**Kick-off memo: field drone for machinery rings**

Machinery rings and gamekeepers' clubs want to find fawns before mowing and to survey crops with a thermal camera. We will build them an electric multirotor drone with a steadied camera mount. They fly it from field edges and repair it in a farm workshop with plain tools. We plan 25 a year.

**What it must do**
- Carry 0.5 kg including the camera, and stay up 15 minutes on one battery.
- Look from straight down to 30 degrees above the horizon.
- Keep the picture level while the aircraft banks up to 30 degrees, wherever the camera looks.
- Send the pilot a live picture, from the thermal camera or straight ahead, and record the thermal one.
- Return and land by itself if the radio link is lost.
- Show the pilot which end is the tail.

**Limits**
- At most 7 kg in the air with full payload, so that one person can carry it.
- At most 1.6 m across the turning propellers, for small farmyard take-off spots.
- On the ground, nothing but the landing gear lower than 75 mm, because of stubble.
- It survives touching down at 2 m/s. Landing gear parts are changed with hand tools.
- Outdoor use in dew, dust and chaff; no flying in rain.

**Given camera**
A box 56 x 56 x 64 mm, 200 g with its lens. The lens is 19 mm in diameter, 28 mm long and central. A 1/4-20 thread sits in the underside, 40 mm from the back. It runs on 5 V.

**Cost**
Aim for 4,000 francs in parts and labour, without the camera. Tooling must pay for itself within a year.

**Who makes it**
We are a general light-engineering shop with turning, milling, welding, sheet metal and woodworking. Outside firms offer casting, moulding, printing, forming, extrusion, composites, electronics and surface treatment.

**Design reasoning**

**1. What the limits mean in newtons and watts**
- At 7 kg the aircraft weighs 69 N. I want nearly twice that in thrust, for gusts.
- With full payload the aircraft comes to about 6.8 kg. Over six 381 mm propellers the ideal hover power is 6 x 11.1^1.5 / √(2 x 1.2 x 0.114) = 424 W. At 41% from battery to air that is 1,030 W.
- Fifteen minutes takes 1,030 x 0.25 = 260 Wh. A six-cell pack of 22.2 V and 16 Ah holds 355 Wh. With 10 Ah the aircraft would be 0.84 kg lighter and need 850 x 0.25 = 213 Wh of 222, which leaves no reserve.

**2. Six rotors on a 1,000 mm circle**
- Each motor gives 0.5 N m at 6,500 rpm, or 340 W. With 60% of that going into the air, a propeller lifts about 22.5 N.
- Four rotors lift 90 N, only 1.3 times the limit weight. Six lift 135 N, or 1.96 times.
- Eight would fit within 1.6 m, but two more motors, propellers, controllers and arms add about 0.6 kg.
- Six discs span 1,000 + 381 = 1,381 mm, with 119 mm between neighbours.

**3. Arms that are plain tube**
- Each arm is 25 x 23 mm carbon fibre tube, 470 mm long. Full thrust acts 396 mm beyond the outer clamp: 9 N m on 435 mm³ gives 21 MPa, and at 70 GPa along the tube the motor rises 1.2 mm.
- Aluminium tube would be cheaper, but six arms of it weigh 0.24 kg more: 6.8 + 0.24 = 7.04 kg, over the limit. A composites firm cuts and drills the carbon and seals its edges with resin. The clamps, saddles and bars that touch it are anodised, because carbon in dew eats bare aluminium.
- The hub is two 2 mm phenolic laminate plates, 32 mm apart. Two split clamps hold each arm, 35 mm apart. A dowel in each clamp base sets the arm's reach and keeps its motor upright.
- Two M3 screws hold each motor through the tube wall. A milled saddle outside and a backing bar inside spread their grip over the carbon wall, with no nylon between that would creep. Motor torque loads each screw with 0.5 / 0.032 = 16 N.

**4. Legs that leave the camera a view**
- Skids would run through the side view. Instead, six struts form a ring: three nodes on alternate arms at radius 250, and three feet under the other arms at radius 390.
- The front node stands straight ahead, above a level line of sight. Looking up more than about 17 degrees, the camera has the front arm in the middle of its picture, against the brief. At camera height its struts leave about 40 degrees open to each side.
- Struts are 12 x 10 mm tube. For 2 m/s on a slippery floor I estimate 36 N m of bending at 7 kg: 36,000 / 88 = 409 MPa. 6061 would yield, so they are 7075-T6.
- Where a strut ends, its nylon socket in the node is 22 mm thick: 36,000 / 943 = 38 MPa, against about 45 at yield. At 20 mm it would be 53. This leaves out the 3 mm hole for the strut's pin, 10 mm from the strut's end.
- Each node sits under its arm, and a cap with four screws clamps it there. Glued on, it could not be changed with hand tools.
- Spring pins hold the struts. With the screwed tip off, a strut comes out through its foot.

**5. Pitch first, then roll**
- With roll outermost, the whole arch would tilt. The end of its beam is 118 mm out and 131 mm up from the pitch axis, so 30 degrees lifts it about 40 mm, and only 12 mm separates beam and hub. Longer legs would be the price.
- So a cradle pitches between two uprights, and the roll motor sits on the cradle with the lens looking through it. Looking straight down, this roll axis cannot take out the aircraft's bank. The brief asks for it.
- **Pitch torque.** The cradle is 0.52 kg with its centre 25 mm under the axis. The extra 0.3 kg sits at the lens, 41 mm forward and 15 mm down. Together they need 0.20 N m at worst, at the upper stop. A mini servo behind a 15:45 toothed belt is rated 0.45 N m at the axis.
- **Pitch bearings.** Each pivot pin runs in two 5 x 9 x 3 flanged bearings.
- **Roll torque.** The camera is centred on the axis. A 0.3 kg payload 20 mm off centre needs 0.06 N m; the motor is rated 0.1.
- **Stops.** They stand at -95 and +35 degrees in pitch and ±35 in roll. The pitch stop is a screw in an arc groove of the pulley, and takes 1.2 / 0.015 = 80 N at peak torque.

**6. Keeping rotor shake out of the picture**
- The gimbal hangs on four hollow silicone balls of 4 N/mm each. At 1.44 kg with full payload it sags 0.9 mm and bounces at √(16,000 / 1.44) / 2π = 17 Hz. The rotors hover near 4,600 rpm, or 77 Hz.
- Two posts with large washers hang free in the beam's top plate and catch it if a ball tears.

**7. Power, radio and leads**
- With full payload, hover draws 1,030 / 22.2 = 46 A. One board feeds six 40 A controllers and the 5 V and 12 V converters. It is varnished, because the hub is open.
- Motor leads run inside the arms. The leads of the roll motor and the camera's inertial sensor cross the pitch joint close to its axis; the camera's own lead arcs behind the cradle, with a coil of slack.
- The satellite receiver with compass stands on a mast on the front arm, above the battery and away from the power leads.
- A small camera looks ahead for the pilot. A switcher picks the live picture, and a recorder stores the thermal one.
- A red end cap, foot and lamp mark the tail.

**8. Making 25 a year without hard tooling**
- **Hub, gimbal and battery plates** are routed from laminate. Tabs and slots locate the gimbal frame, and paint seals the edges.
- **Nodes, feet, collars and holders** are printed in nylon powder. At 75 nodes a year a mould would not pay back.
- **Clamps, saddles and motor feet** are milled; spacers and pivot pins are turned.
- **Camera angles** are laser-cut and bent from 2 mm 5052-H32.
- **The canopy** is ASA vacuum-formed over one raised tool, so its walls lean inward.
- **Bought complete:** motors, propellers, controllers, servo, roll motor, bearings, belt, battery and radios.

**9. Assembly**
1. Build each arm: screw on the node loosely where there is one, pass the motor's plug through the tube, lay the leads in the slit end cap, screw on the motor and fit the clamps.
2. Fit dampers, catch posts, board, controllers and arms to the lower plate. Close it with the upper plate and its avionics.
3. Build the gimbal and hang it on its balls.
4. Pin the struts while the nodes' clamps are loose, so that the truss sets them true, then tighten the clamps. Screw on the tips.
5. Fit mast, lamp, canopy, tray and propellers. Slide the camera head fore or aft until the cradle balances, then strap on the battery.

**Service.** The battery is held by two straps and one plug. The tail lamp must come off to reach the tail motor's two mounting screws.

**10. Check against the brief**
- **25 a year:** payback of tooling is not shown. The only forming tool is the canopy's; its price must be set against what 25 formed canopies save over printed ones.
- **Payload 0.5 kg and the given camera:** met for lift; the 0.3 kg beyond the camera has no mount of its own. The camera's frame must get a screwed seat for it. Beside the 56 mm camera the load sits further out than the 20 mm assumed above, so both gimbal torques must be worked out again.
- **15 minutes:** not yet shown. With full payload they take 260 Wh of the pack's 355, of which about 355 x 0.8 = 284 can be used without harming the cells. At 7 kg, hover takes 1,030 x (7 / 6.8)^1.5 = 1,080 W, and 15 minutes 1,080 x 0.25 = 270 Wh. That leaves 5%, and rests on the guessed 41%, so a timed hover at 7 kg must confirm it; if it falls short, the propellers or the pack must change.
- **7 kg:** not yet shown. As drawn it is about 6.8 kg at worst, to be weighed. The longer legs, outer roll frame with its stronger motor, payload seat and second tail lamp must fit in the last 0.2 kg, which is still open.
- **1.6 m:** met, 1.38 m.
- **View:** missed at the top. The drive reaches -95 to +35 degrees, but above about 17 the front arm crosses the middle of the picture. The arms must turn 30 degrees, so that the camera looks out between two, and the truss must leave that gap open; its strength must be worked out again, at 7 kg and with the longer legs. Whether the 119 mm between the two propellers there leaves enough picture has to be tried.
- **Level picture:** met only with the camera near the horizon, where a 30-degree bank takes 30 degrees of roll and the stops stand at 35. Missed from about 30 degrees down, where the same bank needs more than 35. The roll axis must go outermost; the longer legs and a stronger roll motor have to be worked out.
- **Live picture and recording:** to be tested.
- **Return on lost link:** to be tested.
- **Tail marking:** to be tested at flying distance. Once the arms are turned, none points aft, so both rear ones must carry a red cap and lamp; only one of them has a foot.
- **75 mm clearance:** met as drawn, about 85 mm under the camera lead with the camera tipped up. With roll outermost the gimbal can tip when switched off: at 30 degrees its own feet, 167 mm out and 94 mm under the axis, drop 71 mm, to 54 mm above the ground. The longer legs must make that up too.
- **2 m/s landing:** to be tested, once the node sockets have been worked out at their pin holes and thickened if need be; they have the least margin, and the nodes' clamps must not slip on the arms or crush them.
- **Hand-tool repair:** met for the landing gear; struts, feet, tips and nodes are pinned or screwed. Open for the gimbal, whose side plates are glued to its arches: they must be screwed, or the frame supplied as one spare.
- **Dew, dust and chaff:** to be tested; motors and gimbal joints have no seals beyond bearing shields.
- **4,000 francs:** not costed; parts and labour must be priced before release. Phenolic plate, printed nylon and bought drives serve it; carbon arms and the larger pack work against it.

The model that follows does not yet have the turned arms with their truss, the outer roll axis, the longer legs, the payload seat or the second tail lamp, and I hold back its release until all are in.

design.py (build123d, millimetres) builds the pieces and their assembly, and ends with product, the parts list, where each made piece names the folder of its shop programs. Its other words: bodies: what moves as one, the first standing still; joins: how the copies of a body hold; joints: a tree, each at 0 in the pose drawn; stops: copies that meet at the end of a range; couples: gears, screws, belts and cables; cables: drawn only; order: each copy with the way it comes from, and how far; show: about six seconds of the product at work; yearly: how many are made in a year; spec: the ratings, loads, sizes and flows of such a product; drives: what moves each axis; tools: tool points with their payload; balances: it walks, flies, swims or balances. Part 1 of 4:

FILE: design.py
"""Six-rotor field drone with a lattice camera gimbal. The red tail arm points along -y, the camera looks along +y."""

import functools
import math

from build123d import *


# Screws and sheet
M3, M3_CORE, M3_CLEAR, M3_LOOSE, M4_LOOSE = 3, 2.5, 3.2, 3.4, 4.5
CHIP_ROOM = 1.5  # a blind thread's core hole goes so much deeper
LEAD_IN = 0.3
INSERT_D, INSERT_LENGTH, INSERT_HOLE = 4, 5, 7  # heat-set M3 inserts in the printed pieces
M4, PRESS_NUT_SHANK, PRESS_NUT_D, PRESS_NUT_HEIGHT = 4, 5.4, 7.9, 2  # self-clinching nut
TAPPING_PILOT = 2.3  # for 2.9 mm screws in nylon
PLY, THICK_PLY = 2, 3
PLAY, RELIEF_R = 0.1, 1.1  # at the tabs, and the cutter's relief beside them
SHEET_PLAY, PRINT_PLAY = 0.2, 0.3  # a slot on its sheet's thickness, and a sintered seat on its diameter
KEY_PLAY, PRESS = 0.04, 0.03  # on the diameter: a pivot pin's play in its cheek, and a bearing's grip in laminate

# Arms: x runs outward from the hub's centre, z = 0 is the tube's axis
ARMS, TAIL_ANGLE, ARM_HEIGHT, ROTOR_R = 6, -90, 380, 500
ARM_D, ARM_BORE, ARM_ROOT, ARM_TIP = 25, 23, 60, 530
ARM_DOWEL, ARM_DOWEL_HOLE = (3, 6), 3.05  # a dowel in each clamp sets the arm's reach, and its motor upright
MOUNT_PITCH, KEY_HOLE = 32, 6.5  # two screws hold each motor from inside the tube
CAP_SPIGOT, CAP_SPIGOT_D, CAP_FLANGE, CAP_NOSE, CAP_NOSE_D, CAP_HOLE = 6, 22.5, 2.5, 9, 14, 9
CAP_SLIT, CAP_LEDGE = 3, 1.5  # the leads are laid into the cap sideways, with their plug on
BAR_WIDTH, BAR_Z, BAR_LEG, BAR_LOW = 8, 8, 7, -7  # a bar backs the tube's wall under the motor, and its legs bring the screws' heads down to the key holes
GROMMET_D, GROMMET_BORE, GROMMET_LENGTH, GROMMET_FLANGE = 23.2, 17, 3, 1.5  # guards the leads at the tube's inner end
SADDLE_WIDTH, SADDLE_RIB, SADDLE_WING, SADDLE_LOW, SADDLE_TOP = 32, 18, 1.5, 9.5, 13.5
SADDLE_LUG, SADDLE_LUG_PITCH = (14, 2.5, 4), 29  # the lugs end clear of the round corners in the notches of the foot
FOOT_LENGTH, FOOT_WIDTH, FOOT_WAIST, FOOT_NOTCH, FOOT_THICK, FOOT_CORNER, FOOT_HOLE = 43, 34, 26, 18, 5, 6, 9
SINK_D = 6.8  # for ISO 10642 M3
MOTOR_Z = SADDLE_TOP + FOOT_THICK

# Motor, bought complete and balanced: z = 0 is the underside of its base
MOTOR_D, MOTOR_PCD = 50, 25  # four M3 on the 25 mm circle of 41 mm motors
BASE_FLAT_D, BASE_CONE, BASE_HEIGHT, BASE_COLLAR_D, LEAD_NOTCH = 40, 4, 7, 18, 8
BASE_WINDOWS = dict(count=8, inner=16, outer=23, spoke=3, first=0)
BELL_WINDOWS = dict(count=6, inner=12, outer=21.5, spoke=4, first=30)
WINDOW_CORNER = 1.7
STATOR_D, STATOR_BORE, STATOR_Z, STATOR_HEIGHT, STATOR_TEETH, WINDING = 41, 15, 9, 14, 18, 1.5
STATOR_TOP = STATOR_Z + STATOR_HEIGHT
AIR_GAP, MAGNETS = 0.5, 24
RING_BORE, RING_Z, RING_HEIGHT = 47, 7.5, 18
BELL_Z = RING_Z + RING_HEIGHT
BELL_SPIGOT, BELL_RECESS_D, BELL_LIP, BELL_CROWN_D, BELL_TOP = 2, 44, 1, 22, 33
SHAFT_D, SHAFT_START, SHAFT_END = 4, -2, 38

# Propeller, 15 x 5.5 inch: 4 mm pilot and two M3 12 apart
PROP_PITCH, PROP_HUB_D, PROP_HUB, PROP_PILOT, PROP_SCREWS, PROP_PLATE_D, PROP_PLATE = 140, 22, 3, 4.1, 12, 23, 2
BLADE = [(9, 11, 2.4), (22, 17, 2.6), (42, 30, 2.8), (68, 37, 2.8), (98, 35, 2.4), (130, 28, 1.9), (160, 20, 1.4), (180, 13, 1), (190.5, 5, 0.6)]  # radius, chord, thickness
BLADE_ROOT = 50  # the blade's twist runs out toward the hub from here
PROP_ANGLES = [100, 90, 15, 50, 65, 105]  # from each arm

# Hub
CLAMP_R, CLAMP_PITCH, CLAMP_LENGTH, CLAMP_WIDTH, CLAMP_RISE, CLAMP_GAP, CLAMP_CORNER = (65, 100), 35, 43, 7, 16, 0.6, 1
CLAMP_FOOT, CLAMP_FOOT_PITCH, CLAMP_STEP, CLAMP_STEP_R = 26, 20, 3.5, 1.6  # the base stands on a foot, and the screws' heads lie in the steps beside it
LOWER_TIP, UPPER_TIP, PLATE_CORNER = (122, 24), (107, 22), 6
WINDOW_R, WINDOW_D, CENTRE_HOLE = 47, 24, 30
PLUG_WINDOW_X, PLUG_WINDOW = -42, (36, 30, 10)  # the board's main plug comes up through the deck
HUB_FLOOR, HUB_DECK = ARM_HEIGHT - CLAMP_RISE, ARM_HEIGHT + CLAMP_RISE + PLY
BOARD_D, BOARD_THICK, BOARD_HOLES, SPACER_D, SPACER_HEIGHT = 92, 1.6, 45, 7, 4
BOARD_TOP = HUB_FLOOR + SPACER_HEIGHT + BOARD_THICK
BOARD_OUT_R, BOARD_OUT_PITCH, BOARD_OUT_HOLE = 40, 8, 2.15  # a pair of wire holes faces each speed controller
BOARD_IN, BOARD_IN_PITCH, BOARD_IN_HOLE = -31, 12, 4.4  # the battery's wire holes
BOARD_PLUGS = {"avionics": (9, 28), "payload": (9, -28), "lamp": (-9, -28)}
ESC_R, ESC_SIZE = 90, (40, 25, 9)
MR30_X, MR30_SIZE, MR30_NOSE = 15, (5.5, 12, 5), (4, 10, 5)  # the motor's plug, on top of its speed controller
DAMPER_R, DAMPER_ANGLES = 85, (30, 150, 210, 330)
DAMPER_D, DAMPER_HEIGHT, DAMPER_WALL, DAMPER_NECK, DAMPER_HEAD, DAMPER_BORE = 15, 12, 3, 7, (10, 2), 4  # thick-walled hollow balls, which keep the rotors' shaking from the gimbal
CATCH_AT, CATCH_LENGTH, CATCH_HOLE, CATCH_WASHER = (62, -52), 17, 9, (12, 3.2, 1)  # two posts hang free in the beam's top plate, and catch it if a ball tears

# Avionics on the upper plate: length, width, height and place
PILOT_SIZE, GEL_PAD, GEL_PITCH = (44, 70, 15), (12, 12, 3), (28, 50)
RECEIVER_SIZE, RECEIVER_AT = (22, 34, 12), (0, -72)
RADIO_SIZE, RADIO_AT = (34, 24, 10), (83, 0)
MONITOR_SIZE, MONITOR_AT = (38, 23, 12), (-83, 0)
XT90_SIZE, XT90_NOSE, PLUG_GRIP = (16, 21, 10), (10, 18, 8), 0.04

# Navigation unit on the front arm, above the battery and away from the power leads
MAST_ARM, MAST_R, MAST_Z, MAST_LENGTH, MAST_SOCKET, MAST_TABLE = 3, 175, 16, 114, 16, (38, 2)
GPS_D, GPS_HEIGHT, GPS_PAD = 44, 10, (22, 30, 3)
GPS_Z = MAST_Z + MAST_LENGTH + MAST_TABLE[1] + GPS_PAD[2]

# Canopy: z = 0 is its rim. Rows are height, radius between the arms, radius at an arm
CANOPY_Z, CANOPY_WALL, CANOPY_SKIRT = 373, 1, 10
CANOPY = [(0, 116, 137), (10, 113, 135), (20, 110, 132), (29, 108, 125), (39, 105, 112), (50, 103, 104), (59, 100, 100), (65, 95, 95), (67, 89, 89)]
CANOPY_HEIGHT = CANOPY[-1][0]
HUMP_Y, HUMP = -76, [(57, 62, 46, 20), (66, 57, 45, 19), (71, 47, 42, 16), (78, 41, 39, 13), (84, 37, 36, 11), (86, 31, 30, 8)]  # height, width, depth, corner
HUMP_TOP = HUMP[-1][0]
BUMP_AT, BUMP_R, BUMP_TOP = (63, 55), 13, 72
ARM_NOTCH_R, ARM_NOTCH, PLUG_NOTCH_R, PLUG_NOTCH, NOTCH_CORNER = 129, 28, 102, 26, 6.5
WHIP_HOLE, AERIAL_Y, AERIAL_HOLE, AERIAL_SPIGOT, AERIAL_THROAT = 4, -84, 10, 3, 7
VEE_BASE, VEE_ANGLE, VEE_START, VEE_LENGTH, VEE_D, VEE_BORE = (24, 12, 15), 45, 9, 32, 7, 2.5

# Battery
POST_AT, POST_D, POST_THREAD = (75, 33), 8, 9
POST_LENGTH = CANOPY_Z + CANOPY_HEIGHT - CANOPY_WALL - HUB_DECK
SHELF_Z, SHELF_SIZE, SHELF_CORNER = CANOPY_Z + CANOPY_HEIGHT + SPACER_HEIGHT, (166, 92), 6
GRIP_SIZE, GRIP_THICK = (150, 50), 1
BATTERY_SIZE, BATTERY_NOSE, BATTERY_X, CELLS = (220, 76, 68), 14, 0, 6
BATTERY_Z = SHELF_Z + PLY + GRIP_THICK
BALANCE_PLUG, BALANCE_AT = (8, 20, 5), (-88, 38, 476)  # the charger's seven-pin plug lies on the far side
STRAP_X, STRAP_WIDTH, STRAP_THICK, STRAP_TAIL = 50, 28, 1.5, 16

# Landing truss: two struts meet over each node and at the tip of each foot
NODE_ARMS, FOOT_ARMS = (1, 3, 5), (0, 2, 4)
STRUT_D, STRUT_BORE, STRUT_LENGTH = 12, 10, 472
SOCKET_BORE, SOCKET_D, SOCKET_ROOT_D = STRUT_D + PRINT_PLAY, 16.5, 22
STRUT_PIN, STRUT_PIN_IN = (3, 18), 10  # a spring pin near each end holds a strut, so that it can be changed alone
NODE_R, NODE_WIDTH, NODE_D, NODE_THROAT, NODE_APEX, NODE_REACH, NODE_WEB, NODE_ARCH = 250, 30, 31, ARM_D + PRINT_PLAY, (4, 0, 9), 62, 9, 39
NODE_SEAM, NODE_EAR, NODE_LUG, NODE_PILOT, NODE_SCREW = 8, 12, 14, 10, (10, 17.5)  # a cap over the arm clamps the node, so that it can be changed
NODE_NECK = 6  # from the apex to where the sockets start
TIP_R, TIP_REACH, TIP_SEAT, TIP_WEB, TIP_ARCH = 390, 45, 18, 15.8, 37
TIP_SEAM, TIP_SPIGOT = 8.5, (10.5, 4.5)  # the foot is in two pieces so that the truss can be closed
TIP_SCREW, TIP_SCREW_SEAT, TIP_SCREW_ROOM, TIP_SCREW_FREE = 25, 5, 6.2, 16  # the thread bites only where the web between the sockets is thick
TIP_Z = SOCKET_D / 2

# Tail lamp: x = 0 is the middle of its collar
COLLAR_WIDTH, COLLAR_D, COLLAR_SPAN, COLLAR_EAR = 8, 31, 42, 6
COLLAR_R = ARM_TIP - COLLAR_WIDTH / 2
LAMP_D, LAMP_LENGTH, LAMP_FRONT, LAMP_DROP, LED_D, LED_LENGTH = 37, 26, -22, 31.5, 20, 13

# Gimbal frame: z = 0 is the pitch axis
PIVOT_Z = 219
SIDE_IN, SIDE_GAP, ARCH_GAP = 135, 28, 50
SIDE_OUT = SIDE_IN + SIDE_GAP + 2 * PLY
SIDE_MID = (SIDE_IN + SIDE_OUT) / 2
ARCH_FACE = ARCH_GAP / 2 + PLY
ARCH_PROUD, ARCH_LOW, INNER_KNEE, OUTER_KNEE, BEAM_LOW, BEAM_TOP, ARCH_CORNER = 1, -16, 71, 81, 97, 131, 10
FINGERS = (4, 26, 49)  # where arch and side plates take turns at the corner
BEAM_EARS, BEAM_TONGUE, BEAM_SPACERS = (49, 75), 24, (62, 32)
BEAM_FLOOR = BEAM_TOP - PLY - SIDE_GAP
SLOT, HERRING_FIRST, HERRING_PITCH, HERRING_COUNT, HERRING_LONG, HERRING_SHORT, HERRING_ROWS = 2.6, 8, 10.5, 11, 17, 9, (104.5, 125)
CROSSES = ((9, 12, 6), (-8, 6.5, 6.5))  # height, upper arms, lower arms
STRAP_SLOT_X, STRAP_SLOTS, VENT_SLOT = 153, ((24, 47), (61, 83)), (144, 60, 88)
ARCH_SPACER_AT, LATTICE_D, LATTICE_THREAD = (148, 92), 6, 8
SIDE_TOP, SIDE_WINDOW, SIDE_VENTS = 82, (26, 21, 77), (9, -20, 5, 15)  # window: width, from, to; vents: y, z, width, length
LEG_TOP, LEG_SLOPE, LEG_DEPTH, LEG_LENGTH, TOE_Y, TOE_KNEE, TOE_LOW = -14, 26, 26, 130, 155, -80, -94
LEG_WINDOWS, LEG_WINDOW, LEG_SPACERS, TOE_WINDOW = (35, 66, 97), (26, 8), (12, 118), (146, -82, 11, 7)
COVER_LENGTH, COVER_TAB, COVER_TABS, COVER_INSET, COVER_SLOTS, COVER_PITCH = 124, 20, 80, 3, 8, 14
COVER_MID = LEG_LENGTH / 2
SOLE_Y, SOLE_LENGTH, SOLE_TAB = 144, 19, 10
TOP_EAR, LOW_EAR = 60, 37

# Pitch drive: HTD 3M belt of 76 teeth on 15 and 45 teeth
BELT_PITCH, BELT_LINE, BELT_WIDTH, BELT_BACK, BELT_X, BELT_CENTRES = 3, 0.38, 6, 1.2, 128, 67.5
SMALL_TEETH, LARGE_TEETH, GROOVE_D, GROOVE_DEPTH = 15, 45, 1.9, 1.3
PULLEY_FACE, PULLEY_FLANGE, PULLEY_RIM, PULLEY_HUB_D, PULLEY_PCD = 7, 1, 2, 28, 19
PITCH_STOPS, STOP_R, STOP_GROOVE, STOP_RECESS = (-95, 35), 15, (3.6, 6.5), (37, 1.5)  # a screw in the right upright runs in an arc groove of the pulley
SERVO_SIZE, SERVO_TOP, SERVO_OFFSET, SERVO_HOLES, SERVO_FLANGE, SPLINE_D, SPLINE_X = (26.5, 15, 35), 138, 9, 44, 2, 5.9, 132  # mini servo with a 25-tooth spline
SERVO_Z = BELT_CENTRES - SERVO_OFFSET
CARRIER_SIZE, CARRIER_SCREWS = (10, ARCH_GAP - PRINT_PLAY, 55), 38
SERVO_STRAP = (10, 53)
PIVOT_BORE, PIVOT_D, PIVOT_WIDTH, PIVOT_FLANGE = 5, 9, 3, (10.2, 0.6)  # MF95ZZ, one in each side plate
PIVOT_SEAT = PIVOT_D - PRESS
PIN_D, PIN_JOURNAL, PIN_SHOULDER_D, PIN_GROOVE, PIN_THREAD, DRIVE_PIN, IDLER_PIN = 10, 4.99, 6, 4, 8, 48.5, 55
KEY_D, KEY_FLAT, KEY_LENGTH, PIN_WASHER = 7, 2.5, 2.7, (9, 3.2, 0.8)  # a spigot with a flat centres and clocks each pin in its cheek
CLIP_D, CLIP_THICK, CLIP_PLAY = 9, 0.7, 0.05  # DIN 6799 for a groove of 4
POT_D, POT_THICK, POT_EAR, POT_SCREWS, POT_SHAFT, POT_FLAT, POT_FLAT_LENGTH = 15, 6, 1, 22, 3.95, 1.5, 7

# Cradle: y runs along the line of sight, z = 0 is the pitch axis
PITCH_POSE = -11
CHEEK_X, CHEEK_APEX, CHEEK_TOP_R, CHEEK_BASE, CHEEK_TAB, CHEEK_BAR, CHEEK_WINDOWS = 120, (0, 32), 12, (-59, 59), 30, 8, (-41, -16)
TRAY_TOP, TRAY_DEPTH, TRAY_HALF = -52, 124, 123
CHEEK_SCREWS, NUT_RISE, NUT_POCKET, NUT_RELIEF = 76, 3.5, (5.6, 2.6), 0.8  # nuts lie in T-slots of the cheeks
TRAY_ROWS, TRAY_OVALS, TRAY_ROUNDS, TRAY_ROUND_D = (-24, 24), (81, 20, 12), (28, 46), 9
TRAY_TRAVEL, TRAY_KEY_WAY = (-18, 8), 12  # the camera head slides fore and aft to balance, and a key reaches the camera screw all the way
CAMERA_Z, CAMERA_BACK, CAMERA_SIDE, CAMERA_LENGTH, CAMERA_CORNER = -15, -49, 56, 64, 8
LENS_D, LENS_LENGTH, CAMERA_SOCKETS, CAMERA_SOCKET = 19, 28, (11, -12), (14, 11)
LENS_THREAD, SOCKET_THREAD, LID_THREAD, CAMERA_PIN = (16, 0.5, 6), (8, 0.75, 5), (2.5, 0.45, 6), (6, 7)  # diameter, pitch, length
CAMERA_LID, LID_SINK, EARTH_SCREW = CAMERA_SIDE / 2 - 5.5, 2.5, (5.5, 1.5)
TRIPOD_D, TRIPOD_PITCH, TRIPOD_Y = 6.35, 1.27, CAMERA_BACK + 40  # 1/4-20 UNC

# Roll drive: a hollow-shaft motor round the lens
ROLL_D, ROLL_LENGTH, ROLL_BORE, ROLL_PCD, ROLL_BASE = 50, 18, 22, 34, 4
ANGLE_THICK, ANGLE_BEND, ANGLE_HEAD, ANGLE_HOLE, ANGLE_WIDTH = 2, 2, 44, 22, 22
ROLL_FACE = CAMERA_BACK + CAMERA_LENGTH + ANGLE_BEND + ANGLE_THICK
BRACKET_WIDTH, BRACKET_NUTS, FRAME_START = 34, [(s * 10, ROLL_FACE + 5) for s in (-1, 1)], TRIPOD_Y - 10
ROLL_STOP, ROLL_TAB, ROLL_LUG = 35, (8, 26.5), (5, 30)  # a tab of the frame meets two lugs of the bracket: degrees; width and radius of each

# Equipment on the gimbal and on one strut
GIMBAL_BOARD, IMU_SIZE, XT60_SIZE, JST_SIZE = (42, 40, 9), (16, 16, 3), (32, 15, 8), (22, 5, 7)
RECORDER_SIZE, RECORDER_Z, RECORDER_TIE = (30, 2 * ARCH_FACE, 74), 54, 43
SPOTTER_SIZE, SPOTTER_X, SPOTTER_LENS, SPOTTER_PLUG = (24, 22, 26), -203, (14, 14), (11, 6)
SPOTTER_DROP, SPOTTER_EAR = 8, 7  # the pilot's camera looks ahead from an angle on the left front leg, which tilts about its screw
SWITCHER_SIZE, SWITCHER_DROP = (20, 22, 21), 10
SENDER_SIZE, SENDER_ALONG, TAPE_WIDTH, TAPE_THICK = (14, 56, LEG_DEPTH), 72, 44, 0.4
MUSHROOM_D, MUSHROOM_THICK, MUSHROOM_AT, MUSHROOM_WAY, STEM_D = 38, 17, (191, -154, -98), (0.5, -0.8, -0.2), 5
POD_WIDTH, REGULATOR_LENGTH, REGULATOR_ALONG, SWITCH_LENGTH, SWITCH_ALONG, STRUT_TIES = 20, 60, 182, 20, 154, (158, 234)
TIE_WIDTH, TIE_THICK = 4, 1
PLUG_TIE_AT, TIE_TAIL, TIE_TAIL_ANGLE = (-152, -30, 323), 60, 32
TIE_MOUNT, TIE_BRIDGE, TIE_MOUNT_AT, LEAD_TIE_REACH, LEAD_TIE_D = (12.5, 1.2), (8, 5, 2.4), (SIDE_OUT, -8, PIVOT_Z + 12), (16, -25), 4.6
LEAD_SLEEVE, LEAD_SLEEVE_AT = (7.5, 5.6, 6), (-182, -5, 445)

BOTTOM = (Align.CENTER, Align.CENTER, Align.MIN)
TOP = (Align.CENTER, Align.CENTER, Align.MAX)
X, Y, Z = Vector(1, 0, 0), Vector(0, 1, 0), Vector(0, 0, 1)
SIDES = (-1, 1)
QUARTERS = [(sx, sy) for sx in SIDES for sy in SIDES]
ARM_ANGLES = [TAIL_ANGLE + k * 360 / ARMS for k in range(ARMS)]
GAP_ANGLES = [a + 180 / ARMS for a in ARM_ANGLES]


def polar(radius, angle, across=0.0):
    c, s = math.cos(math.radians(angle)), math.sin(math.radians(angle))
    return radius * c - across * s, radius * s + across * c


def tip_radius(teeth):
    return teeth * BELT_PITCH / math.tau - BELT_LINE


def leg_point(along, down):
    """A point of a gimbal leg's side view, from the top of its slope."""
    y, z = polar(along, -LEG_SLOPE, -down)
    return ARCH_FACE + y, LEG_TOP + z


CLAMP_HOLES, CLAMP_FOOT_HOLES = ([polar(r, a, s * pitch / 2) for a in ARM_ANGLES for r in CLAMP_R for s in SIDES] for pitch in (CLAMP_PITCH, CLAMP_FOOT_PITCH))
BOARD_POSTS = [(sx * BOARD_HOLES / 2, sy * BOARD_HOLES / 2) for sx, sy in QUARTERS]
POSTS = [(sx * POST_AT[0], sy * POST_AT[1]) for sx, sy in QUARTERS]
DAMPERS = [polar(DAMPER_R, a) for a in DAMPER_ANGLES]
CATCHES = [(s * CATCH_AT[0], s * CATCH_AT[1]) for s in SIDES]
NODE_SCREWS = [(sx * NODE_SCREW[0], sy * NODE_SCREW[1]) for sx, sy in QUARTERS]
BEAM_POSTS = [(sx * BEAM_SPACERS[0], sy * BEAM_SPACERS[1]) for sx, sy in QUARTERS]
LEG_POSTS = [(s * leg_point(u, LEG_DEPTH / 2)[0], leg_point(u, LEG_DEPTH / 2)[1]) for s in SIDES for u in LEG_SPACERS]
MOTOR_HOLES = [polar(MOTOR_PCD / 2, 45 + 90 * k) for k in range(4)]
ROLL_HOLES = [polar(ROLL_PCD / 2, 45 + 90 * k) for k in range(4)]
PULLEY_HOLES = [polar(PULLEY_PCD / 2, 90 + 120 * k) for k in range(3)]
COVER_DEPTHS = (COVER_INSET, LEG_DEPTH - COVER_INSET)
SOLE_Z = TOE_LOW + COVER_INSET

# A strut's run, seen from its node and from its foot
NODE_TOP = Vector(NODE_R, 0, ARM_HEIGHT) + Vector(NODE_APEX)
STRUT_RUN = Vector(*polar(TIP_R, 360 / ARMS), TIP_Z) - NODE_TOP
STRUT_DOWN = STRUT_RUN.normalized()
STRUT_UP = -STRUT_DOWN.rotate(Axis.Z, -360 / ARMS)
NODE_SEAT = STRUT_RUN.length - TIP_SEAT - STRUT_LENGTH
# A strut's two pins are parallel, and stand as nearly square to the node's web as to the foot's
NODE_SQUARE, FOOT_SQUARE = (Y.cross(way).normalized() for way in (STRUT_DOWN, STRUT_UP))
NODE_PIN_WAY = (NODE_SQUARE - FOOT_SQUARE.rotate(Axis.Z, 360 / ARMS)).normalized()
FOOT_PIN_WAY = NODE_PIN_WAY.rotate(Axis.Z, -360 / ARMS)


# ---------------------------------------------------------------- sketch features

def drilled(points, diameter):
    with Locations(*points):
        Circle(diameter / 2, mode=Mode.SUBTRACT)


def slot(a, b, width=SLOT):
    """A routed slot between the centres of its ends."""
    with Locations(((a[0] + b[0]) / 2, (a[1] + b[1]) / 2)):
        SlotCenterToCenter(math.dist(a, b), width, rotation=math.degrees(math.atan2(b[1] - a[1], b[0] - a[0])), mode=Mode.SUBTRACT)


def notch(at, angle, length, depth):
    """A notch for a tab, in the edge at `at`; it opens toward `angle`. Its corners are relieved."""
    with Locations(Location(at, angle - 90)):
        Rectangle(length, 2 * depth, mode=Mode.SUBTRACT)
        with Locations(*[(s * (length / 2 - RELIEF_R), -depth) for s in SIDES]):
            Circle(RELIEF_R, mode=Mode.SUBTRACT)


def tab(at, angle, length, height):
    """A tab on the edge at `at` that points toward `angle`. Its roots are relieved."""
    with Locations(Location(at, angle - 90)):
        Rectangle(length, 2 * height)
        with Locations(*[(s * (length / 2 + RELIEF_R), 0) for s in SIDES]):
            Circle(RELIEF_R, mode=Mode.SUBTRACT)


def corners_at(sketch, points):
    return [v for v in sketch.vertices() if any(math.dist((v.X, v.Y), p) < 0.01 for p in points)]


def windows(count, inner, outer, spoke, first):
    """The cooling windows between the spokes of a motor's base or bell."""
    with BuildSketch() as sketch:
        Circle(outer)
        Circle(inner, mode=Mode.SUBTRACT)
        with PolarLocations(outer / 2, count, start_angle=first + 180 / count):
            Rectangle(outer + spoke, spoke, mode=Mode.SUBTRACT)
        fillet(sketch.vertices(), WINDOW_CORNER)
    return sketch.sketch


def half_section(points):
    """The section of a turned piece, as (radius, z)."""
    with BuildSketch(Plane.XZ) as sketch:
        Polygon(*points, align=None)
    return sketch.sketch


def blind_thread(depth):
    """A blind M3 thread that runs from z = 0 upward, with its core hole."""
    with BuildPart() as hole:
        Cylinder(M3 / 2, depth, align=BOTTOM)
        Cylinder(M3_CORE / 2, depth + CHIP_ROOM, align=BOTTOM)
    return hole.part


def sleeve(outside, bore, length):
    with BuildPart() as piece:
        Cylinder(outside / 2, length, align=BOTTOM)
        Hole(bore / 2)
    return piece.part


def round_pin(diameter, length, bore=0):
    with BuildPart() as pin:
        Cylinder(diameter / 2, length, align=BOTTOM)
        chamfer(pin.edges().filter_by(GeomType.CIRCLE), LEAD_IN)
        if bore:
            Hole(bore / 2)
    return pin.part


# ---------------------------------------------------------------- arms and hub

def make_arm_tube():
    with BuildPart() as tube:
        with BuildSketch(Plane.YZ):
            Circle(ARM_D / 2)
            Circle(ARM_BORE / 2, mode=Mode.SUBTRACT)
        extrude(amount=ARM_TIP - ARM_ROOT)
        with Locations(*[(ROTOR_R - ARM_ROOT + s * MOUNT_PITCH / 2, 0) for s in SIDES]):
            Cylinder(M3_LOOSE / 2, ARM_D, align=BOTTOM, mode=Mode.SUBTRACT)
            Cylinder(KEY_HOLE / 2, ARM_D, align=TOP, mode=Mode.SUBTRACT)
        with Locations(*[(r - ARM_ROOT, 0) for r in CLAMP_R]):
            Cylinder(ARM_DOWEL_HOLE / 2, ARM_D, align=TOP, mode=Mode.SUBTRACT)
    return tube.part


def make_end_cap():
    """Closes the tube and guides the phase leads in; the backing bar's tail holds it."""
    inside = CAP_SPIGOT_D / 2 - 2
    with BuildPart() as cap:
        with BuildSketch():
            Polygon((-CAP_SPIGOT, inside), (-CAP_SPIGOT, CAP_SPIGOT_D / 2), (0, CAP_SPIGOT_D / 2), (0, ARM_D / 2), (CAP_FLANGE - 1, ARM_D / 2), (CAP_FLANGE, ARM_D / 2 - 1),
                    (CAP_FLANGE + 1, CAP_NOSE_D / 2 + 1.5), (CAP_NOSE - 1, CAP_NOSE_D / 2), (CAP_NOSE, CAP_NOSE_D / 2 - 1), (CAP_NOSE, CAP_HOLE / 2 + 0.5),
                    (CAP_NOSE - 0.5, CAP_HOLE / 2), (CAP_FLANGE, CAP_HOLE / 2), (0, inside), align=None)
        revolve(axis=Axis.X)
        with BuildSketch(Plane.YZ):
            Circle(CAP_SPIGOT_D / 2)
            with Locations((0, BAR_Z - CAP_LEDGE)):
                Rectangle(ARM_D, ARM_D, align=(Align.CENTER, Align.MIN), mode=Mode.INTERSECT)
        extrude(amount=-CAP_SPIGOT)
        with Locations((0, 0, BAR_Z)):
            Box(CAP_SPIGOT, BAR_WIDTH + PRINT_PLAY, ARM_D, align=(Align.MAX, Align.CENTER, Align.MIN), mode=Mode.SUBTRACT)
        Box(2 * ARM_D, ARM_D, CAP_SLIT, align=(Align.CENTER, Align.MIN, Align.CENTER), mode=Mode.SUBTRACT)
    return cap.part


BAR_START, BAR_END = -(MOUNT_PITCH + BAR_LEG) / 2, ARM_TIP - ROTOR_R


def make_backing_bar():
    """x = 0 is the motor's axis. Its crown fits the tube's bore, and spreads the grip of the motor's screws over the carbon wall."""
    with BuildPart() as bar:
        with BuildSketch(Plane.YZ.offset(BAR_START)):
            Circle(ARM_BORE / 2)
            with Locations((0, BAR_Z)):
                Rectangle(BAR_WIDTH, ARM_BORE, align=(Align.CENTER, Align.MIN), mode=Mode.INTERSECT)
        extrude(amount=BAR_END - BAR_START)
        with Locations(*[(s * MOUNT_PITCH / 2, 0, BAR_LOW) for s in SIDES]):
            Box(BAR_LEG, BAR_WIDTH, BAR_Z - BAR_LOW, align=BOTTOM)
            Cylinder(M3_LOOSE / 2, ARM_D, align=BOTTOM, mode=Mode.SUBTRACT)
    return bar.part


def saddle_outline():
    with BuildSketch() as sketch:
        RectangleRounded(FOOT_LENGTH, SADDLE_WIDTH, (SADDLE_WIDTH - SADDLE_RIB) / 2)
    return sketch.sketch


def saddle_lugs():
    with BuildSketch() as sketch:
        with GridLocations(0, SADDLE_LUG_PITCH, 1, 2):
            SlotOverall(*SADDLE_LUG[:2])
    return sketch.sketch


def make_motor_saddle():
    """Fills between the round tube and the motor's foot; its lugs clock the foot."""
    with BuildPart() as saddle:
        with BuildSketch(Plane.XY.offset(SADDLE_TOP)):
            add(saddle_outline())
        extrude(amount=-SADDLE_WING)
        with Locations((0, 0, SADDLE_TOP)):
            Box(FOOT_LENGTH, SADDLE_RIB, SADDLE_TOP - SADDLE_LOW, align=TOP)
        Cylinder(ARM_D / 2, 2 * FOOT_LENGTH, rotation=(0, 90, 0), mode=Mode.SUBTRACT)
        with BuildSketch(Plane.XY.offset(SADDLE_TOP)):
            add(saddle_lugs())
        extrude(amount=SADDLE_LUG[2])
        with GridLocations(MOUNT_PITCH, 0, 2, 1):
            Hole(M3_LOOSE / 2)
    return saddle.part


def make_motor_foot():
    with BuildPart() as foot:
        with BuildSketch():
            RectangleRounded(FOOT_LENGTH, FOOT_WIDTH, FOOT_CORNER)
            with GridLocations(0, FOOT_WAIST + FOOT_NOTCH, 1, 2):
                RectangleRounded(FOOT_NOTCH, FOOT_NOTCH, 3.5, mode=Mode.SUBTRACT)
            drilled([(0, 0)], FOOT_HOLE)
            drilled([(s * MOUNT_PITCH / 2, 0) for s in SIDES], M3)
        extrude(amount=FOOT_THICK)
        with Locations(*[Pos(x, y) * Rot(180, 0, 0) for x, y in MOTOR_HOLES]):
            CounterSinkHole(M3_LOOSE / 2, SINK_D / 2, counter_sink_angle=90)
    return foot.part


def clamp_outline(step=0.0):
    """Half of an arm clamp, lying flat; the tube's axis is the origin, and the gap lets the screws squeeze."""
    with BuildSketch() as outline:
        with Locations((0, -CLAMP_GAP / 2)):
            RectangleRounded(CLAMP_LENGTH, CLAMP_RISE - CLAMP_GAP / 2 - step, CLAMP_CORNER, align=(Align.CENTER, Align.MAX))
            if step:
                Rectangle(CLAMP_FOOT, CLAMP_RISE - CLAMP_GAP / 2, align=(Align.CENTER, Align.MAX))
        if step:
            fillet(corners_at(outline, [(s * CLAMP_FOOT / 2, step - CLAMP_RISE) for s in SIDES]), CLAMP_STEP_R)
        Circle(ARM_D / 2, mode=Mode.SUBTRACT)
        fillet([v for v in outline.vertices() if abs(v.X) < ARM_D / 2 + PLAY and v.Y > -CLAMP_GAP], CLAMP_CORNER / 2)
    return outline.sketch


def make_clamp_base():
    with BuildPart() as base:
        extrude(clamp_outline(CLAMP_STEP), CLAMP_WIDTH / 2, both=True)
        with BuildSketch(Plane.XZ):
            with GridLocations(CLAMP_PITCH, 0, 2, 1):
                Circle(M3_LOOSE / 2)
            with GridLocations(CLAMP_FOOT_PITCH, 0, 2, 1):
                Circle(M3 / 2)
            Circle(ARM_DOWEL[0] / 2)
        extrude(amount=CLAMP_RISE, mode=Mode.SUBTRACT)
    return base.part


def make_clamp_cap():
    with BuildPart() as cap:
        extrude(clamp_outline(), CLAMP_WIDTH / 2, both=True)
        with BuildSketch(Plane.XZ):
            with GridLocations(CLAMP_PITCH, 0, 2, 1):
                Circle(M3 / 2)
        extrude(amount=CLAMP_RISE, mode=Mode.SUBTRACT)
    return cap.part


def hub_outline(tip):
    with BuildSketch() as sketch:
        Polygon(*[polar(tip[0], a, s * tip[1]) for a in ARM_ANGLES for s in SIDES], align=None)
        fillet(sketch.vertices(), PLATE_CORNER)
        drilled([polar(WINDOW_R, a) for a in GAP_ANGLES], WINDOW_D)
        drilled([(0, 0)], CENTRE_HOLE)
    return sketch.sketch


def make_lower_hub_plate():
    with BuildPart() as plate:
        with BuildSketch():
            add(hub_outline(LOWER_TIP))
            drilled(CLAMP_FOOT_HOLES + CATCHES + BOARD_POSTS, M3_LOOSE)
            drilled(DAMPERS, DAMPER_NECK)
            drilled(CLAMP_HOLES, M3_LOOSE)  # the key reaches the clamp screws through these
        extrude(amount=PLY)
    return plate.part


def make_upper_hub_plate():
    with BuildPart() as plate:
        with BuildSketch():
            add(hub_outline(UPPER_TIP))
            drilled(CLAMP_HOLES + POSTS, M3_LOOSE)
            with Locations((PLUG_WINDOW_X, 0)):
                RectangleRounded(*PLUG_WINDOW, mode=Mode.SUBTRACT)
        extrude(amount=PLY)
    return plate.part


def make_distribution_board():
    with BuildPart() as board:
        with BuildSketch():
            Circle(BOARD_D / 2)
            drilled(BOARD_POSTS, M3_CLEAR)
            drilled([(BOARD_IN, s * BOARD_IN_PITCH / 2) for s in SIDES], BOARD_IN_HOLE)
            drilled([polar(BOARD_OUT_R, a, s * BOARD_OUT_PITCH / 2) for a in GAP_ANGLES for s in SIDES], BOARD_OUT_HOLE)
        extrude(amount=BOARD_THICK)
    return board.part


def make_plastic_spacer():
    return sleeve(SPACER_D, M3_CLEAR, SPACER_HEIGHT)


def tapped_post(diameter, length, thread):
    with BuildPart() as post:
        Cylinder(diameter / 2, length, align=BOTTOM)
        chamfer(post.edges().filter_by(GeomType.CIRCLE), LEAD_IN)
        with Locations(Pos(), Pos(0, 0, length) * Rot(180, 0, 0)):
            add(blind_thread(thread), mode=Mode.SUBTRACT)
    return post.part


def make_canopy_post():
    return tapped_post(POST_D, POST_LENGTH, POST_THREAD)


def make_catch_post():
    return tapped_post(LATTICE_D, CATCH_LENGTH, CATCH_LENGTH / 2)


# ---------------------------------------------------------------- motors and propellers

def make_motor_base():
    """The bearings inside it are left off."""
    with BuildPart() as base:
        revolve(half_section([(0, 0), (BASE_FLAT_D / 2, 0), (MOTOR_D / 2, BASE_CONE), (MOTOR_D / 2, BASE_HEIGHT), (BASE_COLLAR_D / 2, BASE_HEIGHT), (BASE_COLLAR_D / 2, STATOR_Z),
                              (STATOR_BORE / 2, STATOR_Z), (STATOR_BORE / 2, STATOR_TOP), (0, STATOR_TOP)]), Axis.Z)
        Hole((SHAFT_D + PLAY) / 2)
        with BuildSketch():
            add(windows(**BASE_WINDOWS))
            with Locations((MOTOR_D / 2, 0)):
                Rectangle(LEAD_NOTCH, LEAD_NOTCH)
            with Locations(*MOTOR_HOLES):
                Circle(M3 / 2)
        extrude(amount=BASE_HEIGHT, mode=Mode.SUBTRACT)
    return base.part


def make_motor_bell():
    with BuildPart() as bell:
        revolve(half_section([(SHAFT_D / 2, BELL_Z), (BELL_RECESS_D / 2, BELL_Z), (BELL_RECESS_D / 2, BELL_Z - BELL_SPIGOT), (RING_BORE / 2, BELL_Z - BELL_SPIGOT), (RING_BORE / 2, BELL_Z),
                              (MOTOR_D / 2, BELL_Z), (MOTOR_D / 2, BELL_Z + BELL_LIP), (BELL_CROWN_D / 2, BELL_TOP), (SHAFT_D / 2, BELL_TOP)]), Axis.Z)
        with BuildSketch():
            add(windows(**BELL_WINDOWS))
            with GridLocations(PROP_SCREWS, 0, 2, 1):
                Circle(M3 / 2)
        extrude(amount=BELL_TOP, mode=Mode.SUBTRACT)
    return bell.part


def make_flux_ring():
    return sleeve(MOTOR_D, RING_BORE, RING_HEIGHT)


def make_motor_shaft():
    return round_pin(SHAFT_D, SHAFT_END - SHAFT_START)


def make_propeller_plate():
    with BuildPart() as plate:
        with BuildSketch():
            Circle(PROP_PLATE_D / 2)
            drilled([(s * PROP_SCREWS / 2, 0) for s in SIDES], M3_LOOSE)
            drilled([(0, 0)], PROP_PILOT + 0.2)
        extrude(amount=PROP_PLATE)
    return plate.part


def make_stator():
    with BuildPart() as stator:
        with BuildSketch():
            Circle(STATOR_D / 2)
            Circle(STATOR_D / 2 - 1, mode=Mode.SUBTRACT)
            with PolarLocations(STATOR_D / 2, STATOR_TEETH, start_angle=180 / STATOR_TEETH):
                Rectangle(4, 1.5, mode=Mode.SUBTRACT)
            with PolarLocations(STATOR_D / 2 - 6, STATOR_TEETH):
                Rectangle(11, 2)
            Circle(STATOR_BORE / 2 + 2.5)
            Circle(STATOR_BORE / 2, mode=Mode.SUBTRACT)
        extrude(amount=STATOR_HEIGHT)
        with BuildSketch(Plane.XY.offset(-WINDING)):
            with PolarLocations(STATOR_D / 2 - 5.5, STATOR_TEETH):
                Trapezoid(5.6, 8, 83, rotation=90)
        extrude(amount=STATOR_HEIGHT + 2 * WINDING)
    return stator.part


def make_magnet_ring():
    with BuildPart() as ring:
        with BuildSketch():
            Circle(RING_BORE / 2)
            Circle(STATOR_D / 2 + AIR_GAP, mode=Mode.SUBTRACT)
            with PolarLocations(STATOR_D / 2 + AIR_GAP, MAGNETS):
                Rectangle(4, 1, mode=Mode.SUBTRACT)
        extrude(amount=STATOR_HEIGHT)
    return ring.part


def outer_ring(bore, outside, width, flange):
    """A flanged ball bearing's outer ring with its shields."""
    shield, race = bore / 2 + (outside - bore) * 0.18, outside / 2 - (outside - bore) * 0.13
    with BuildPart() as ring:
        revolve(half_section([(shield, 0.3), (race, 0.3), (race, 0), (flange[0] / 2, 0), (flange[0] / 2, flange[1]), (outside / 2, flange[1]), (outside / 2, width), (race, width), (race, width - 0.3), (shield, width - 0.3)]), Axis.Z)
        with Locations((0, 0, width / 2)):
            Cylinder(race, width / 2 + PLAY, mode=Mode.SUBTRACT)
    return ring.part


def inner_ring(bore, outside, width):
    """The balls are drawn as a rib that runs in the outer ring."""
    with BuildPart() as ring:
        Cylinder(bore / 2 + (outside - bore) * 0.16, width, align=BOTTOM)
        with Locations((0, 0, width / 2)):
            Cylinder(outside / 2 - (outside - bore) * 0.14, width / 2)
        Hole(bore / 2)
    return ring.part


def make_propeller(hand):
    """Two cambered blades of constant pitch; hand 1 turns counter-clockwise seen from above."""
    with BuildPart() as propeller:
        for radius, chord, thick in BLADE:
            twist = math.degrees(math.atan(PROP_PITCH / (math.tau * max(radius, BLADE_ROOT)))) * min(1, (radius - BLADE[0][0]) / (BLADE_ROOT - BLADE[0][0]))
            camber = 0.04 * chord * min(1, (radius - BLADE[0][0]) / BLADE_ROOT)
            rib = lambda at, up: polar(hand * chord * at, hand * twist, up)
            with BuildSketch(Plane.YZ.offset(radius).shift_origin((radius, 0, PROP_HUB / 2))):
                with BuildLine():
                    Spline(rib(-0.55, 0), rib(-0.2, 0.7 * camber + 0.35 * thick), rib(0.2, camber + 0.5 * thick), rib(0.45, 0))
                    Spline(rib(-0.55, 0), rib(-0.2, 0.7 * camber - 0.35 * thick), rib(0.2, camber - 0.5 * thick), rib(0.45, 0))
                make_face()
        blade = loft()
        add(blade.rotate(Axis.Z, 180))
        Cylinder(PROP_HUB_D / 2, PROP_HUB, align=BOTTOM)
        Hole(PROP_PILOT / 2)
        with GridLocations(PROP_SCREWS, 0, 2, 1):
            Hole(M3_CLEAR / 2)
    return propeller.part


# ---------------------------------------------------------------- landing truss, tail lamp and mast

STRUT_PIN_Z = (STRUT_PIN_IN, STRUT_LENGTH - STRUT_PIN_IN)


def pin_holes(places):
    """Holes for spring pins, each along the x of its place."""
    with Locations(*places):
        Cylinder(STRUT_PIN[0] / 2, 2 * SOCKET_D, rotation=(0, 90, 0), mode=Mode.SUBTRACT)


def make_strut():
    with BuildPart() as strut:
        add(sleeve(STRUT_D, STRUT_BORE, STRUT_LENGTH))
        pin_holes([(0, 0, z) for z in STRUT_PIN_Z])
    return strut.part


def vee(apex, way, pin_way):
    """The two sockets of a node or foot (x along their pins), the plane that holds both (y between them), and their half angle."""
    axes = [Plane(apex, x_dir=(pin_way.X, s * pin_way.Y, pin_way.Z), z_dir=(way.X, s * way.Y, way.Z)) for s in SIDES]
    between = Vector(way.X, 0, way.Z).normalized()
    return axes, Plane(apex, x_dir=(0, 1, 0), z_dir=Vector(0, 1, 0).cross(between)), math.asin(abs(way.Y))


def web(plane, half_angle, start, reach, arch):
    """The web between two sockets; its free edge is an arch."""
    along = lambda s, inward: (s * math.sin(half_angle) - inward * math.cos(half_angle), s * math.cos(half_angle) + inward * math.sin(half_angle))
    (x0, y0), (x1, y1), (x2, y2) = along(start, 0), along(reach - 1, 0), along(reach - 1, SOCKET_D / 2 - 1)
    with BuildSketch(plane) as sketch:
        with BuildLine():
            Polyline((-x2, y2), (-x1, y1), (-x0, y0), (x0, y0), (x1, y1), (x2, y2))
            ThreePointArc((x2, y2), (0, arch), (-x2, y2))
        make_face()
    return sketch.sketch


def make_leg_node():
    """A saddle under the arm, with two sockets that spread downward and are thickest where the struts end."""
    axes, plane, half_angle = vee(NODE_APEX, STRUT_DOWN, NODE_PIN_WAY)
    with BuildPart() as socket:
        revolve(half_section([(0, NODE_NECK), (SOCKET_D / 2, NODE_NECK), (SOCKET_ROOT_D / 2, NODE_SEAT), (SOCKET_D / 2, NODE_REACH), (0, NODE_REACH)]), Axis.Z)
    with BuildPart() as node:
        with Locations(*axes):
            add(socket.part)
        extrude(web(plane, half_angle, NODE_SEAT, NODE_REACH, NODE_ARCH), NODE_WEB / 2, both=True)
        Cylinder(NODE_D / 2, NODE_WIDTH, rotation=(0, 90, 0))
        with Locations((0, 0, NODE_SEAM)):
            Box(NODE_WIDTH, COLLAR_SPAN, NODE_LUG, align=TOP)
            Box(2 * NODE_WIDTH, 2 * COLLAR_SPAN, NODE_D, align=BOTTOM, mode=Mode.SUBTRACT)
        Cylinder(ARM_D / 2, 2 * NODE_WIDTH, rotation=(0, 90, 0), mode=Mode.SUBTRACT)
        Box(2 * NODE_WIDTH, NODE_THROAT, NODE_D, align=BOTTOM, mode=Mode.SUBTRACT)
        with Locations(*[(x, y, NODE_SEAM) for x, y in NODE_SCREWS]):
            Cylinder(TAPPING_PILOT / 2, NODE_PILOT, align=TOP, mode=Mode.SUBTRACT)
        with Locations(*[axis.offset(NODE_SEAT) for axis in axes]):
            Cylinder(SOCKET_BORE / 2, NODE_REACH, align=BOTTOM, mode=Mode.SUBTRACT)
        pin_holes([axis.offset(NODE_SEAT + STRUT_PIN_IN) for axis in axes])
    return node.part


def make_node_cap():
    """Closes the node's clamp over the arm."""
    with BuildPart() as cap:
        with BuildSketch(Plane.YZ):
            add(collar(NODE_EAR))
            with Locations((0, NODE_SEAM + CLAMP_GAP)):
                Rectangle(COLLAR_SPAN, COLLAR_D, align=(Align.CENTER, Align.MIN), mode=Mode.INTERSECT)
        extrude(amount=NODE_WIDTH / 2, both=True)
        with Locations(*[(x, y, NODE_EAR) for x, y in NODE_SCREWS]):
            Hole(M3_LOOSE / 2)
    return cap.part


@functools.cache
def foot_body():
    """Two sockets that meet in a round tip."""
    axes, plane, half_angle = vee((0, 0, 0), STRUT_UP, FOOT_PIN_WAY)
    with BuildPart() as foot:
        with Locations(*axes):
            Cone(SOCKET_D / 2 - 0.2, SOCKET_D / 2, TIP_REACH, align=BOTTOM)
        extrude(web(plane, half_angle, 2, TIP_REACH, TIP_ARCH), TIP_WEB / 2, both=True)
        Sphere(TIP_Z)
    return foot.part


FOOT_SEAM = Plane((0, 0, 0), z_dir=(STRUT_UP.X, 0, STRUT_UP.Z)).offset(TIP_SEAM)
TIP_SCREW_AT = FOOT_SEAM.location * Pos(0, 0, TIP_SCREW_SEAT - TIP_SEAM) * Rot(180, 0, 0)


def make_landing_foot():
    """Its sockets run through, so that a strut goes in and comes out from below."""
    axes = vee((0, 0, 0), STRUT_UP, FOOT_PIN_WAY)[0]
    with BuildPart() as foot:
        add(foot_body())
        split(bisect_by=FOOT_SEAM, keep=Keep.TOP)
        with Locations(*axes):
            Cylinder(SOCKET_BORE / 2, TIP_REACH, align=BOTTOM, mode=Mode.SUBTRACT)
        pin_holes([axis.offset(TIP_SEAT + STRUT_PIN_IN) for axis in axes])
        with Locations(FOOT_SEAM):
            Cylinder((TIP_SPIGOT[0] + PRINT_PLAY) / 2, TIP_SPIGOT[1] + PRINT_PLAY, align=BOTTOM, mode=Mode.SUBTRACT)
        with Locations(TIP_SCREW_AT):
            Cylinder(M3_CLEAR / 2, TIP_SCREW_FREE, align=TOP, mode=Mode.SUBTRACT)
            Cylinder(TAPPING_PILOT / 2, 2 * TIP_SCREW, align=TOP, mode=Mode.SUBTRACT)
    return foot.part


def make_foot_tip():
    """Closes the foot and takes the wear."""
    with BuildPart() as tip:
        add(foot_body())
        split(bisect_by=FOOT_SEAM, keep=Keep.BOTTOM)
        with Locations(FOOT_SEAM):
            Cylinder(TIP_SPIGOT[0] / 2, TIP_SPIGOT[1], align=BOTTOM)
        with Locations(TIP_SCREW_AT):
            Cylinder(TIP_SCREW_ROOM / 2, TIP_SCREW, align=BOTTOM, mode=Mode.SUBTRACT)
            Hole(M3_CLEAR / 2)
    return tip.part


def collar(ear):
    """Half of a collar on an arm."""
    with BuildSketch() as sketch:
        Circle(COLLAR_D / 2)
        RectangleRounded(COLLAR_SPAN, 2 * ear, 1.5)
        Circle(ARM_D / 2, mode=Mode.SUBTRACT)
        with Locations((0, CLAMP_GAP / 2)):
            Rectangle(COLLAR_SPAN, COLLAR_D, align=(Align.CENTER, Align.MIN), mode=Mode.INTERSECT)
    return sketch.sketch


LAMP_SCREWS = [(0, s * (COLLAR_SPAN / 2 - 3.5)) for s in SIDES]


def make_lamp_clamp():
    with BuildPart() as clamp:
        with BuildSketch(Plane.YZ):
            add(collar(COLLAR_EAR))
        extrude(amount=COLLAR_WIDTH / 2, both=True)
        with Locations(*[(x, y, COLLAR_EAR) for x, y in LAMP_SCREWS]):
            Hole(M3_LOOSE / 2)
            Cylinder(3.2, COLLAR_D, align=BOTTOM, mode=Mode.SUBTRACT)
    return clamp.part


def make_lamp_holder():
    """The collar's lower half, and the can that hangs from it under the tail motor."""
    with BuildPart() as holder:
        with Locations(Pos(LAMP_FRONT, 0, -LAMP_DROP) * Rot(0, -90, 0)):
            Cylinder(LAMP_D / 2, LAMP_LENGTH, align=BOTTOM)
        fillet(holder.edges().filter_by(GeomType.CIRCLE).sort_by(Axis.X)[-1], 3)
        with BuildSketch(Plane.YZ):
            add(collar(COLLAR_EAR + 2), rotation=180)
        extrude(amount=COLLAR_WIDTH / 2, both=True)
        with Locations((COLLAR_WIDTH / 2, 0, -ARM_D / 2 - 0.8)):
            Box(COLLAR_WIDTH - LAMP_FRONT + 2, 12, 5, align=(Align.MAX, Align.CENTER, Align.MAX))
        with Locations(Pos(LAMP_FRONT, 0, -LAMP_DROP) * Rot(0, 90, 0)):
            CounterBoreHole(4, (LED_D + PRINT_PLAY) / 2, LED_LENGTH, LAMP_LENGTH)
        with Locations(Pos(LAMP_FRONT - LAMP_LENGTH, 0, -LAMP_DROP) * Rot(0, 90, 0)):
            Cylinder(LAMP_D / 2 - 2, LAMP_LENGTH - LED_LENGTH - 2, align=BOTTOM, mode=Mode.SUBTRACT)
        with Locations(*LAMP_SCREWS):
            Cylinder(TAPPING_PILOT / 2, COLLAR_EAR + 2, align=TOP, mode=Mode.SUBTRACT)
    return holder.part


def make_led():
    with BuildPart() as led:
        revolve(half_section([(0, -LED_LENGTH), (LED_D / 2, -LED_LENGTH), (LED_D / 2, 0), (LED_D / 2 - 1, 0), (3, -4), (2.5, -2.5), (0, -1.5)]), Axis.Z)
    return led.part


def make_mast_foot():
    """The upper half of a collar, with the mast's socket."""
    with BuildPart() as foot:
        with BuildSketch(Plane.YZ):
            add(collar(COLLAR_EAR + 2))
        extrude(amount=COLLAR_WIDTH / 2, both=True)
        with Locations((0, 0, MAST_Z + MAST_SOCKET)):
            Cylinder(SOCKET_D / 2, MAST_Z + MAST_SOCKET - ARM_D / 2 - 0.5, align=TOP)
            Hole(SOCKET_BORE / 2, MAST_SOCKET)
        with Locations(*LAMP_SCREWS):
            Cylinder(TAPPING_PILOT / 2, COLLAR_EAR + 2, align=BOTTOM, mode=Mode.SUBTRACT)
    return foot.part


def make_mast():
    return sleeve(STRUT_D, STRUT_BORE, MAST_LENGTH)

def make_mast_head():
    """z = 0 lies on the mast's end."""
    with BuildPart() as head:
        Cylinder(MAST_TABLE[0] / 2, MAST_TABLE[1], align=BOTTOM)
        Cylinder(SOCKET_D / 2, MAST_SOCKET, align=TOP)
        Cylinder(SOCKET_BORE / 2, MAST_SOCKET, align=TOP, mode=Mode.SUBTRACT)
    return head.part


# ---------------------------------------------------------------- canopy and battery

@functools.cache
def canopy_body(wall=0):
    """The canopy's outside, or with `wall` the room in it, before its skirt is trimmed."""
    rows = [(-CANOPY_SKIRT, *(2 * r - up for r, up in zip(CANOPY[0][1:], CANOPY[1][1:]))), *CANOPY]
    with BuildPart() as body:
        for k, (z, between, at_arm) in enumerate(rows):
            before, after = rows[max(k - 1, 0)], rows[min(k + 1, len(rows) - 1)]
            lean, cowl_lean = (math.atan2(before[j] - after[j], after[0] - before[0]) for j in (1, 2))
            sink = 1 if z == CANOPY_HEIGHT else math.sin(lean) * (k > 0)
            between, at_arm = (r - wall * (1 - sink * math.sin(a)) / math.cos(a) for r, a in ((between, lean), (at_arm, cowl_lean)))
            with BuildSketch(Plane.XY.offset(z - wall * sink)):
                with BuildLine():
                    Spline(*[polar(between + (at_arm - between) * math.cos(math.radians(a * ARMS / 2)) ** 2, a + TAIL_ANGLE) for a in range(15, 375, 10)], periodic=True)
                make_face()
        loft()
        for z, width, depth, corner in HUMP:
            with BuildSketch(Plane.XY.offset(z - wall * (z == HUMP_TOP))):
                with Locations((0, HUMP_Y)):
                    RectangleRounded(width - 2 * wall, depth - 2 * wall, corner - wall)
        loft()
        with Locations(*[(sx * BUMP_AT[0], sy * BUMP_AT[1], BUMP_TOP - BUMP_R) for sx, sy in QUARTERS]):
            Sphere(BUMP_R - wall)
    return body.part


CANOPY_NOTCHES = [(ARM_NOTCH_R, a, ARM_NOTCH) for a in ARM_ANGLES] + [(PLUG_NOTCH_R, 180, PLUG_NOTCH)]
CANOPY_HOLES = [(at, M3_LOOSE + 0.6) for at in POSTS] + [(BUMP_AT, WHIP_HOLE), ((0, AERIAL_Y), AERIAL_HOLE)]


def make_canopy():
    """One formed skin: a drum with a cowl over each arm, the aerials' hump and four low bumps beside the battery."""
    with BuildPart() as canopy:
        add(canopy_body())
        split(bisect_by=Plane.XY)
        add(canopy_body(CANOPY_WALL), mode=Mode.SUBTRACT)
        with BuildSketch():
            for radius, angle, width in CANOPY_NOTCHES:
                with Locations(Location(polar(radius + width, angle), angle)):
                    RectangleRounded(2 * width, width, NOTCH_CORNER)
            for at, diameter in CANOPY_HOLES:
                with Locations(at):
                    Circle(diameter / 2)
        extrude(amount=HUMP_TOP + 1, mode=Mode.SUBTRACT)
    return canopy.part


def make_aerial_holder():
    """Spreads the receiver's two aerials at a right angle."""
    arms = [Pos(0, 0, VEE_START) * Rot(0, s * VEE_ANGLE, 0) for s in SIDES]
    with BuildPart() as holder:
        with BuildSketch():
            RectangleRounded(*VEE_BASE[:2], 3)
        extrude(amount=VEE_BASE[2])
        with Locations(*arms):
            Cone(VEE_D / 2 + 1, VEE_D / 2, VEE_LENGTH, align=BOTTOM)
        with Locations(*arms):
            Cylinder(VEE_BORE / 2, VEE_LENGTH, align=BOTTOM, mode=Mode.SUBTRACT)
        Cylinder((AERIAL_HOLE - PRINT_PLAY) / 2, AERIAL_SPIGOT, align=TOP)
        with Locations((0, 0, VEE_START + 3.5)):
            Cylinder(AERIAL_THROAT / 2, 2 * VEE_BASE[2], align=TOP, mode=Mode.SUBTRACT)
    return holder.part


def make_battery_tray():
    with BuildPart() as tray:
        with BuildSketch():
            RectangleRounded(*SHELF_SIZE, SHELF_CORNER)
            with GridLocations(2 * STRAP_X, BATTERY_SIZE[1] + 3, 2, 2):
                SlotCenterToCenter(STRAP_WIDTH + 1, 3, mode=Mode.SUBTRACT)
            with GridLocations(STRAP_X, 0, 3, 1):
                RectangleRounded(36, 34, 8, mode=Mode.SUBTRACT)
        extrude(amount=PLY)
        with Locations(*[(x, y, PLY) for x, y in POSTS]):  # the battery lies over these screws
            CounterSinkHole(M3_LOOSE / 2, SINK_D / 2, counter_sink_angle=90)
    return tray.part


def make_battery_pad():
    with BuildPart() as pad:
        with BuildSketch():
            RectangleRounded(*GRIP_SIZE, 4)
        extrude(amount=GRIP_THICK)
    return pad.part


def make_battery():
    """Six flat cells in a sleeve; the leads leave its tapered end."""
    length, width, height = BATTERY_SIZE
    with BuildPart() as battery:
        Box(length, width, height, align=BOTTOM)
        fillet(battery.edges(), 3)
        with BuildSketch(Plane.YZ.offset(3 - length / 2)):
            with Locations((0, height / 2)):
                RectangleRounded(width - 1, height - 1, 4)
        extrude(amount=-BATTERY_NOSE, taper=30)
        with Locations(*[(0, s * width / 2, k * height / CELLS) for s in SIDES for k in range(1, CELLS)]):
            Box(length - 24, 1, 1, rotation=(45, 0, 0), mode=Mode.SUBTRACT)
        with BuildSketch(Plane.YZ.offset(length / 2)):
            with Locations((0, height / 2)):
                RectangleRounded(width - 12, height - 10, 14)
        extrude(amount=-1, mode=Mode.SUBTRACT)
    return battery.part


def band(width, height, corner, thick):
    """The section of a strap, tie or tape round a bundle."""
    with BuildSketch() as sketch:
        RectangleRounded(width + 2 * thick, height + 2 * thick, corner + thick)
        RectangleRounded(width, height, corner, mode=Mode.SUBTRACT)
    return sketch.sketch


STRAP_RISE = PLY + GRIP_THICK + BATTERY_SIZE[2]


def make_battery_strap():
    with BuildPart() as strap:
        with BuildSketch(Plane.YZ):
            add(band(BATTERY_SIZE[1], STRAP_RISE, 0.1, STRAP_THICK))
        extrude(amount=STRAP_WIDTH / 2, both=True)
        with BuildSketch(Plane.XY.offset(STRAP_RISE / 2 + STRAP_THICK)):
            with Locations((STRAP_TAIL / 4, 0)):
                SlotOverall(BATTERY_SIZE[1] + 4, STRAP_WIDTH - 2, rotation=70)
        extrude(amount=STRAP_THICK)
    return strap.part
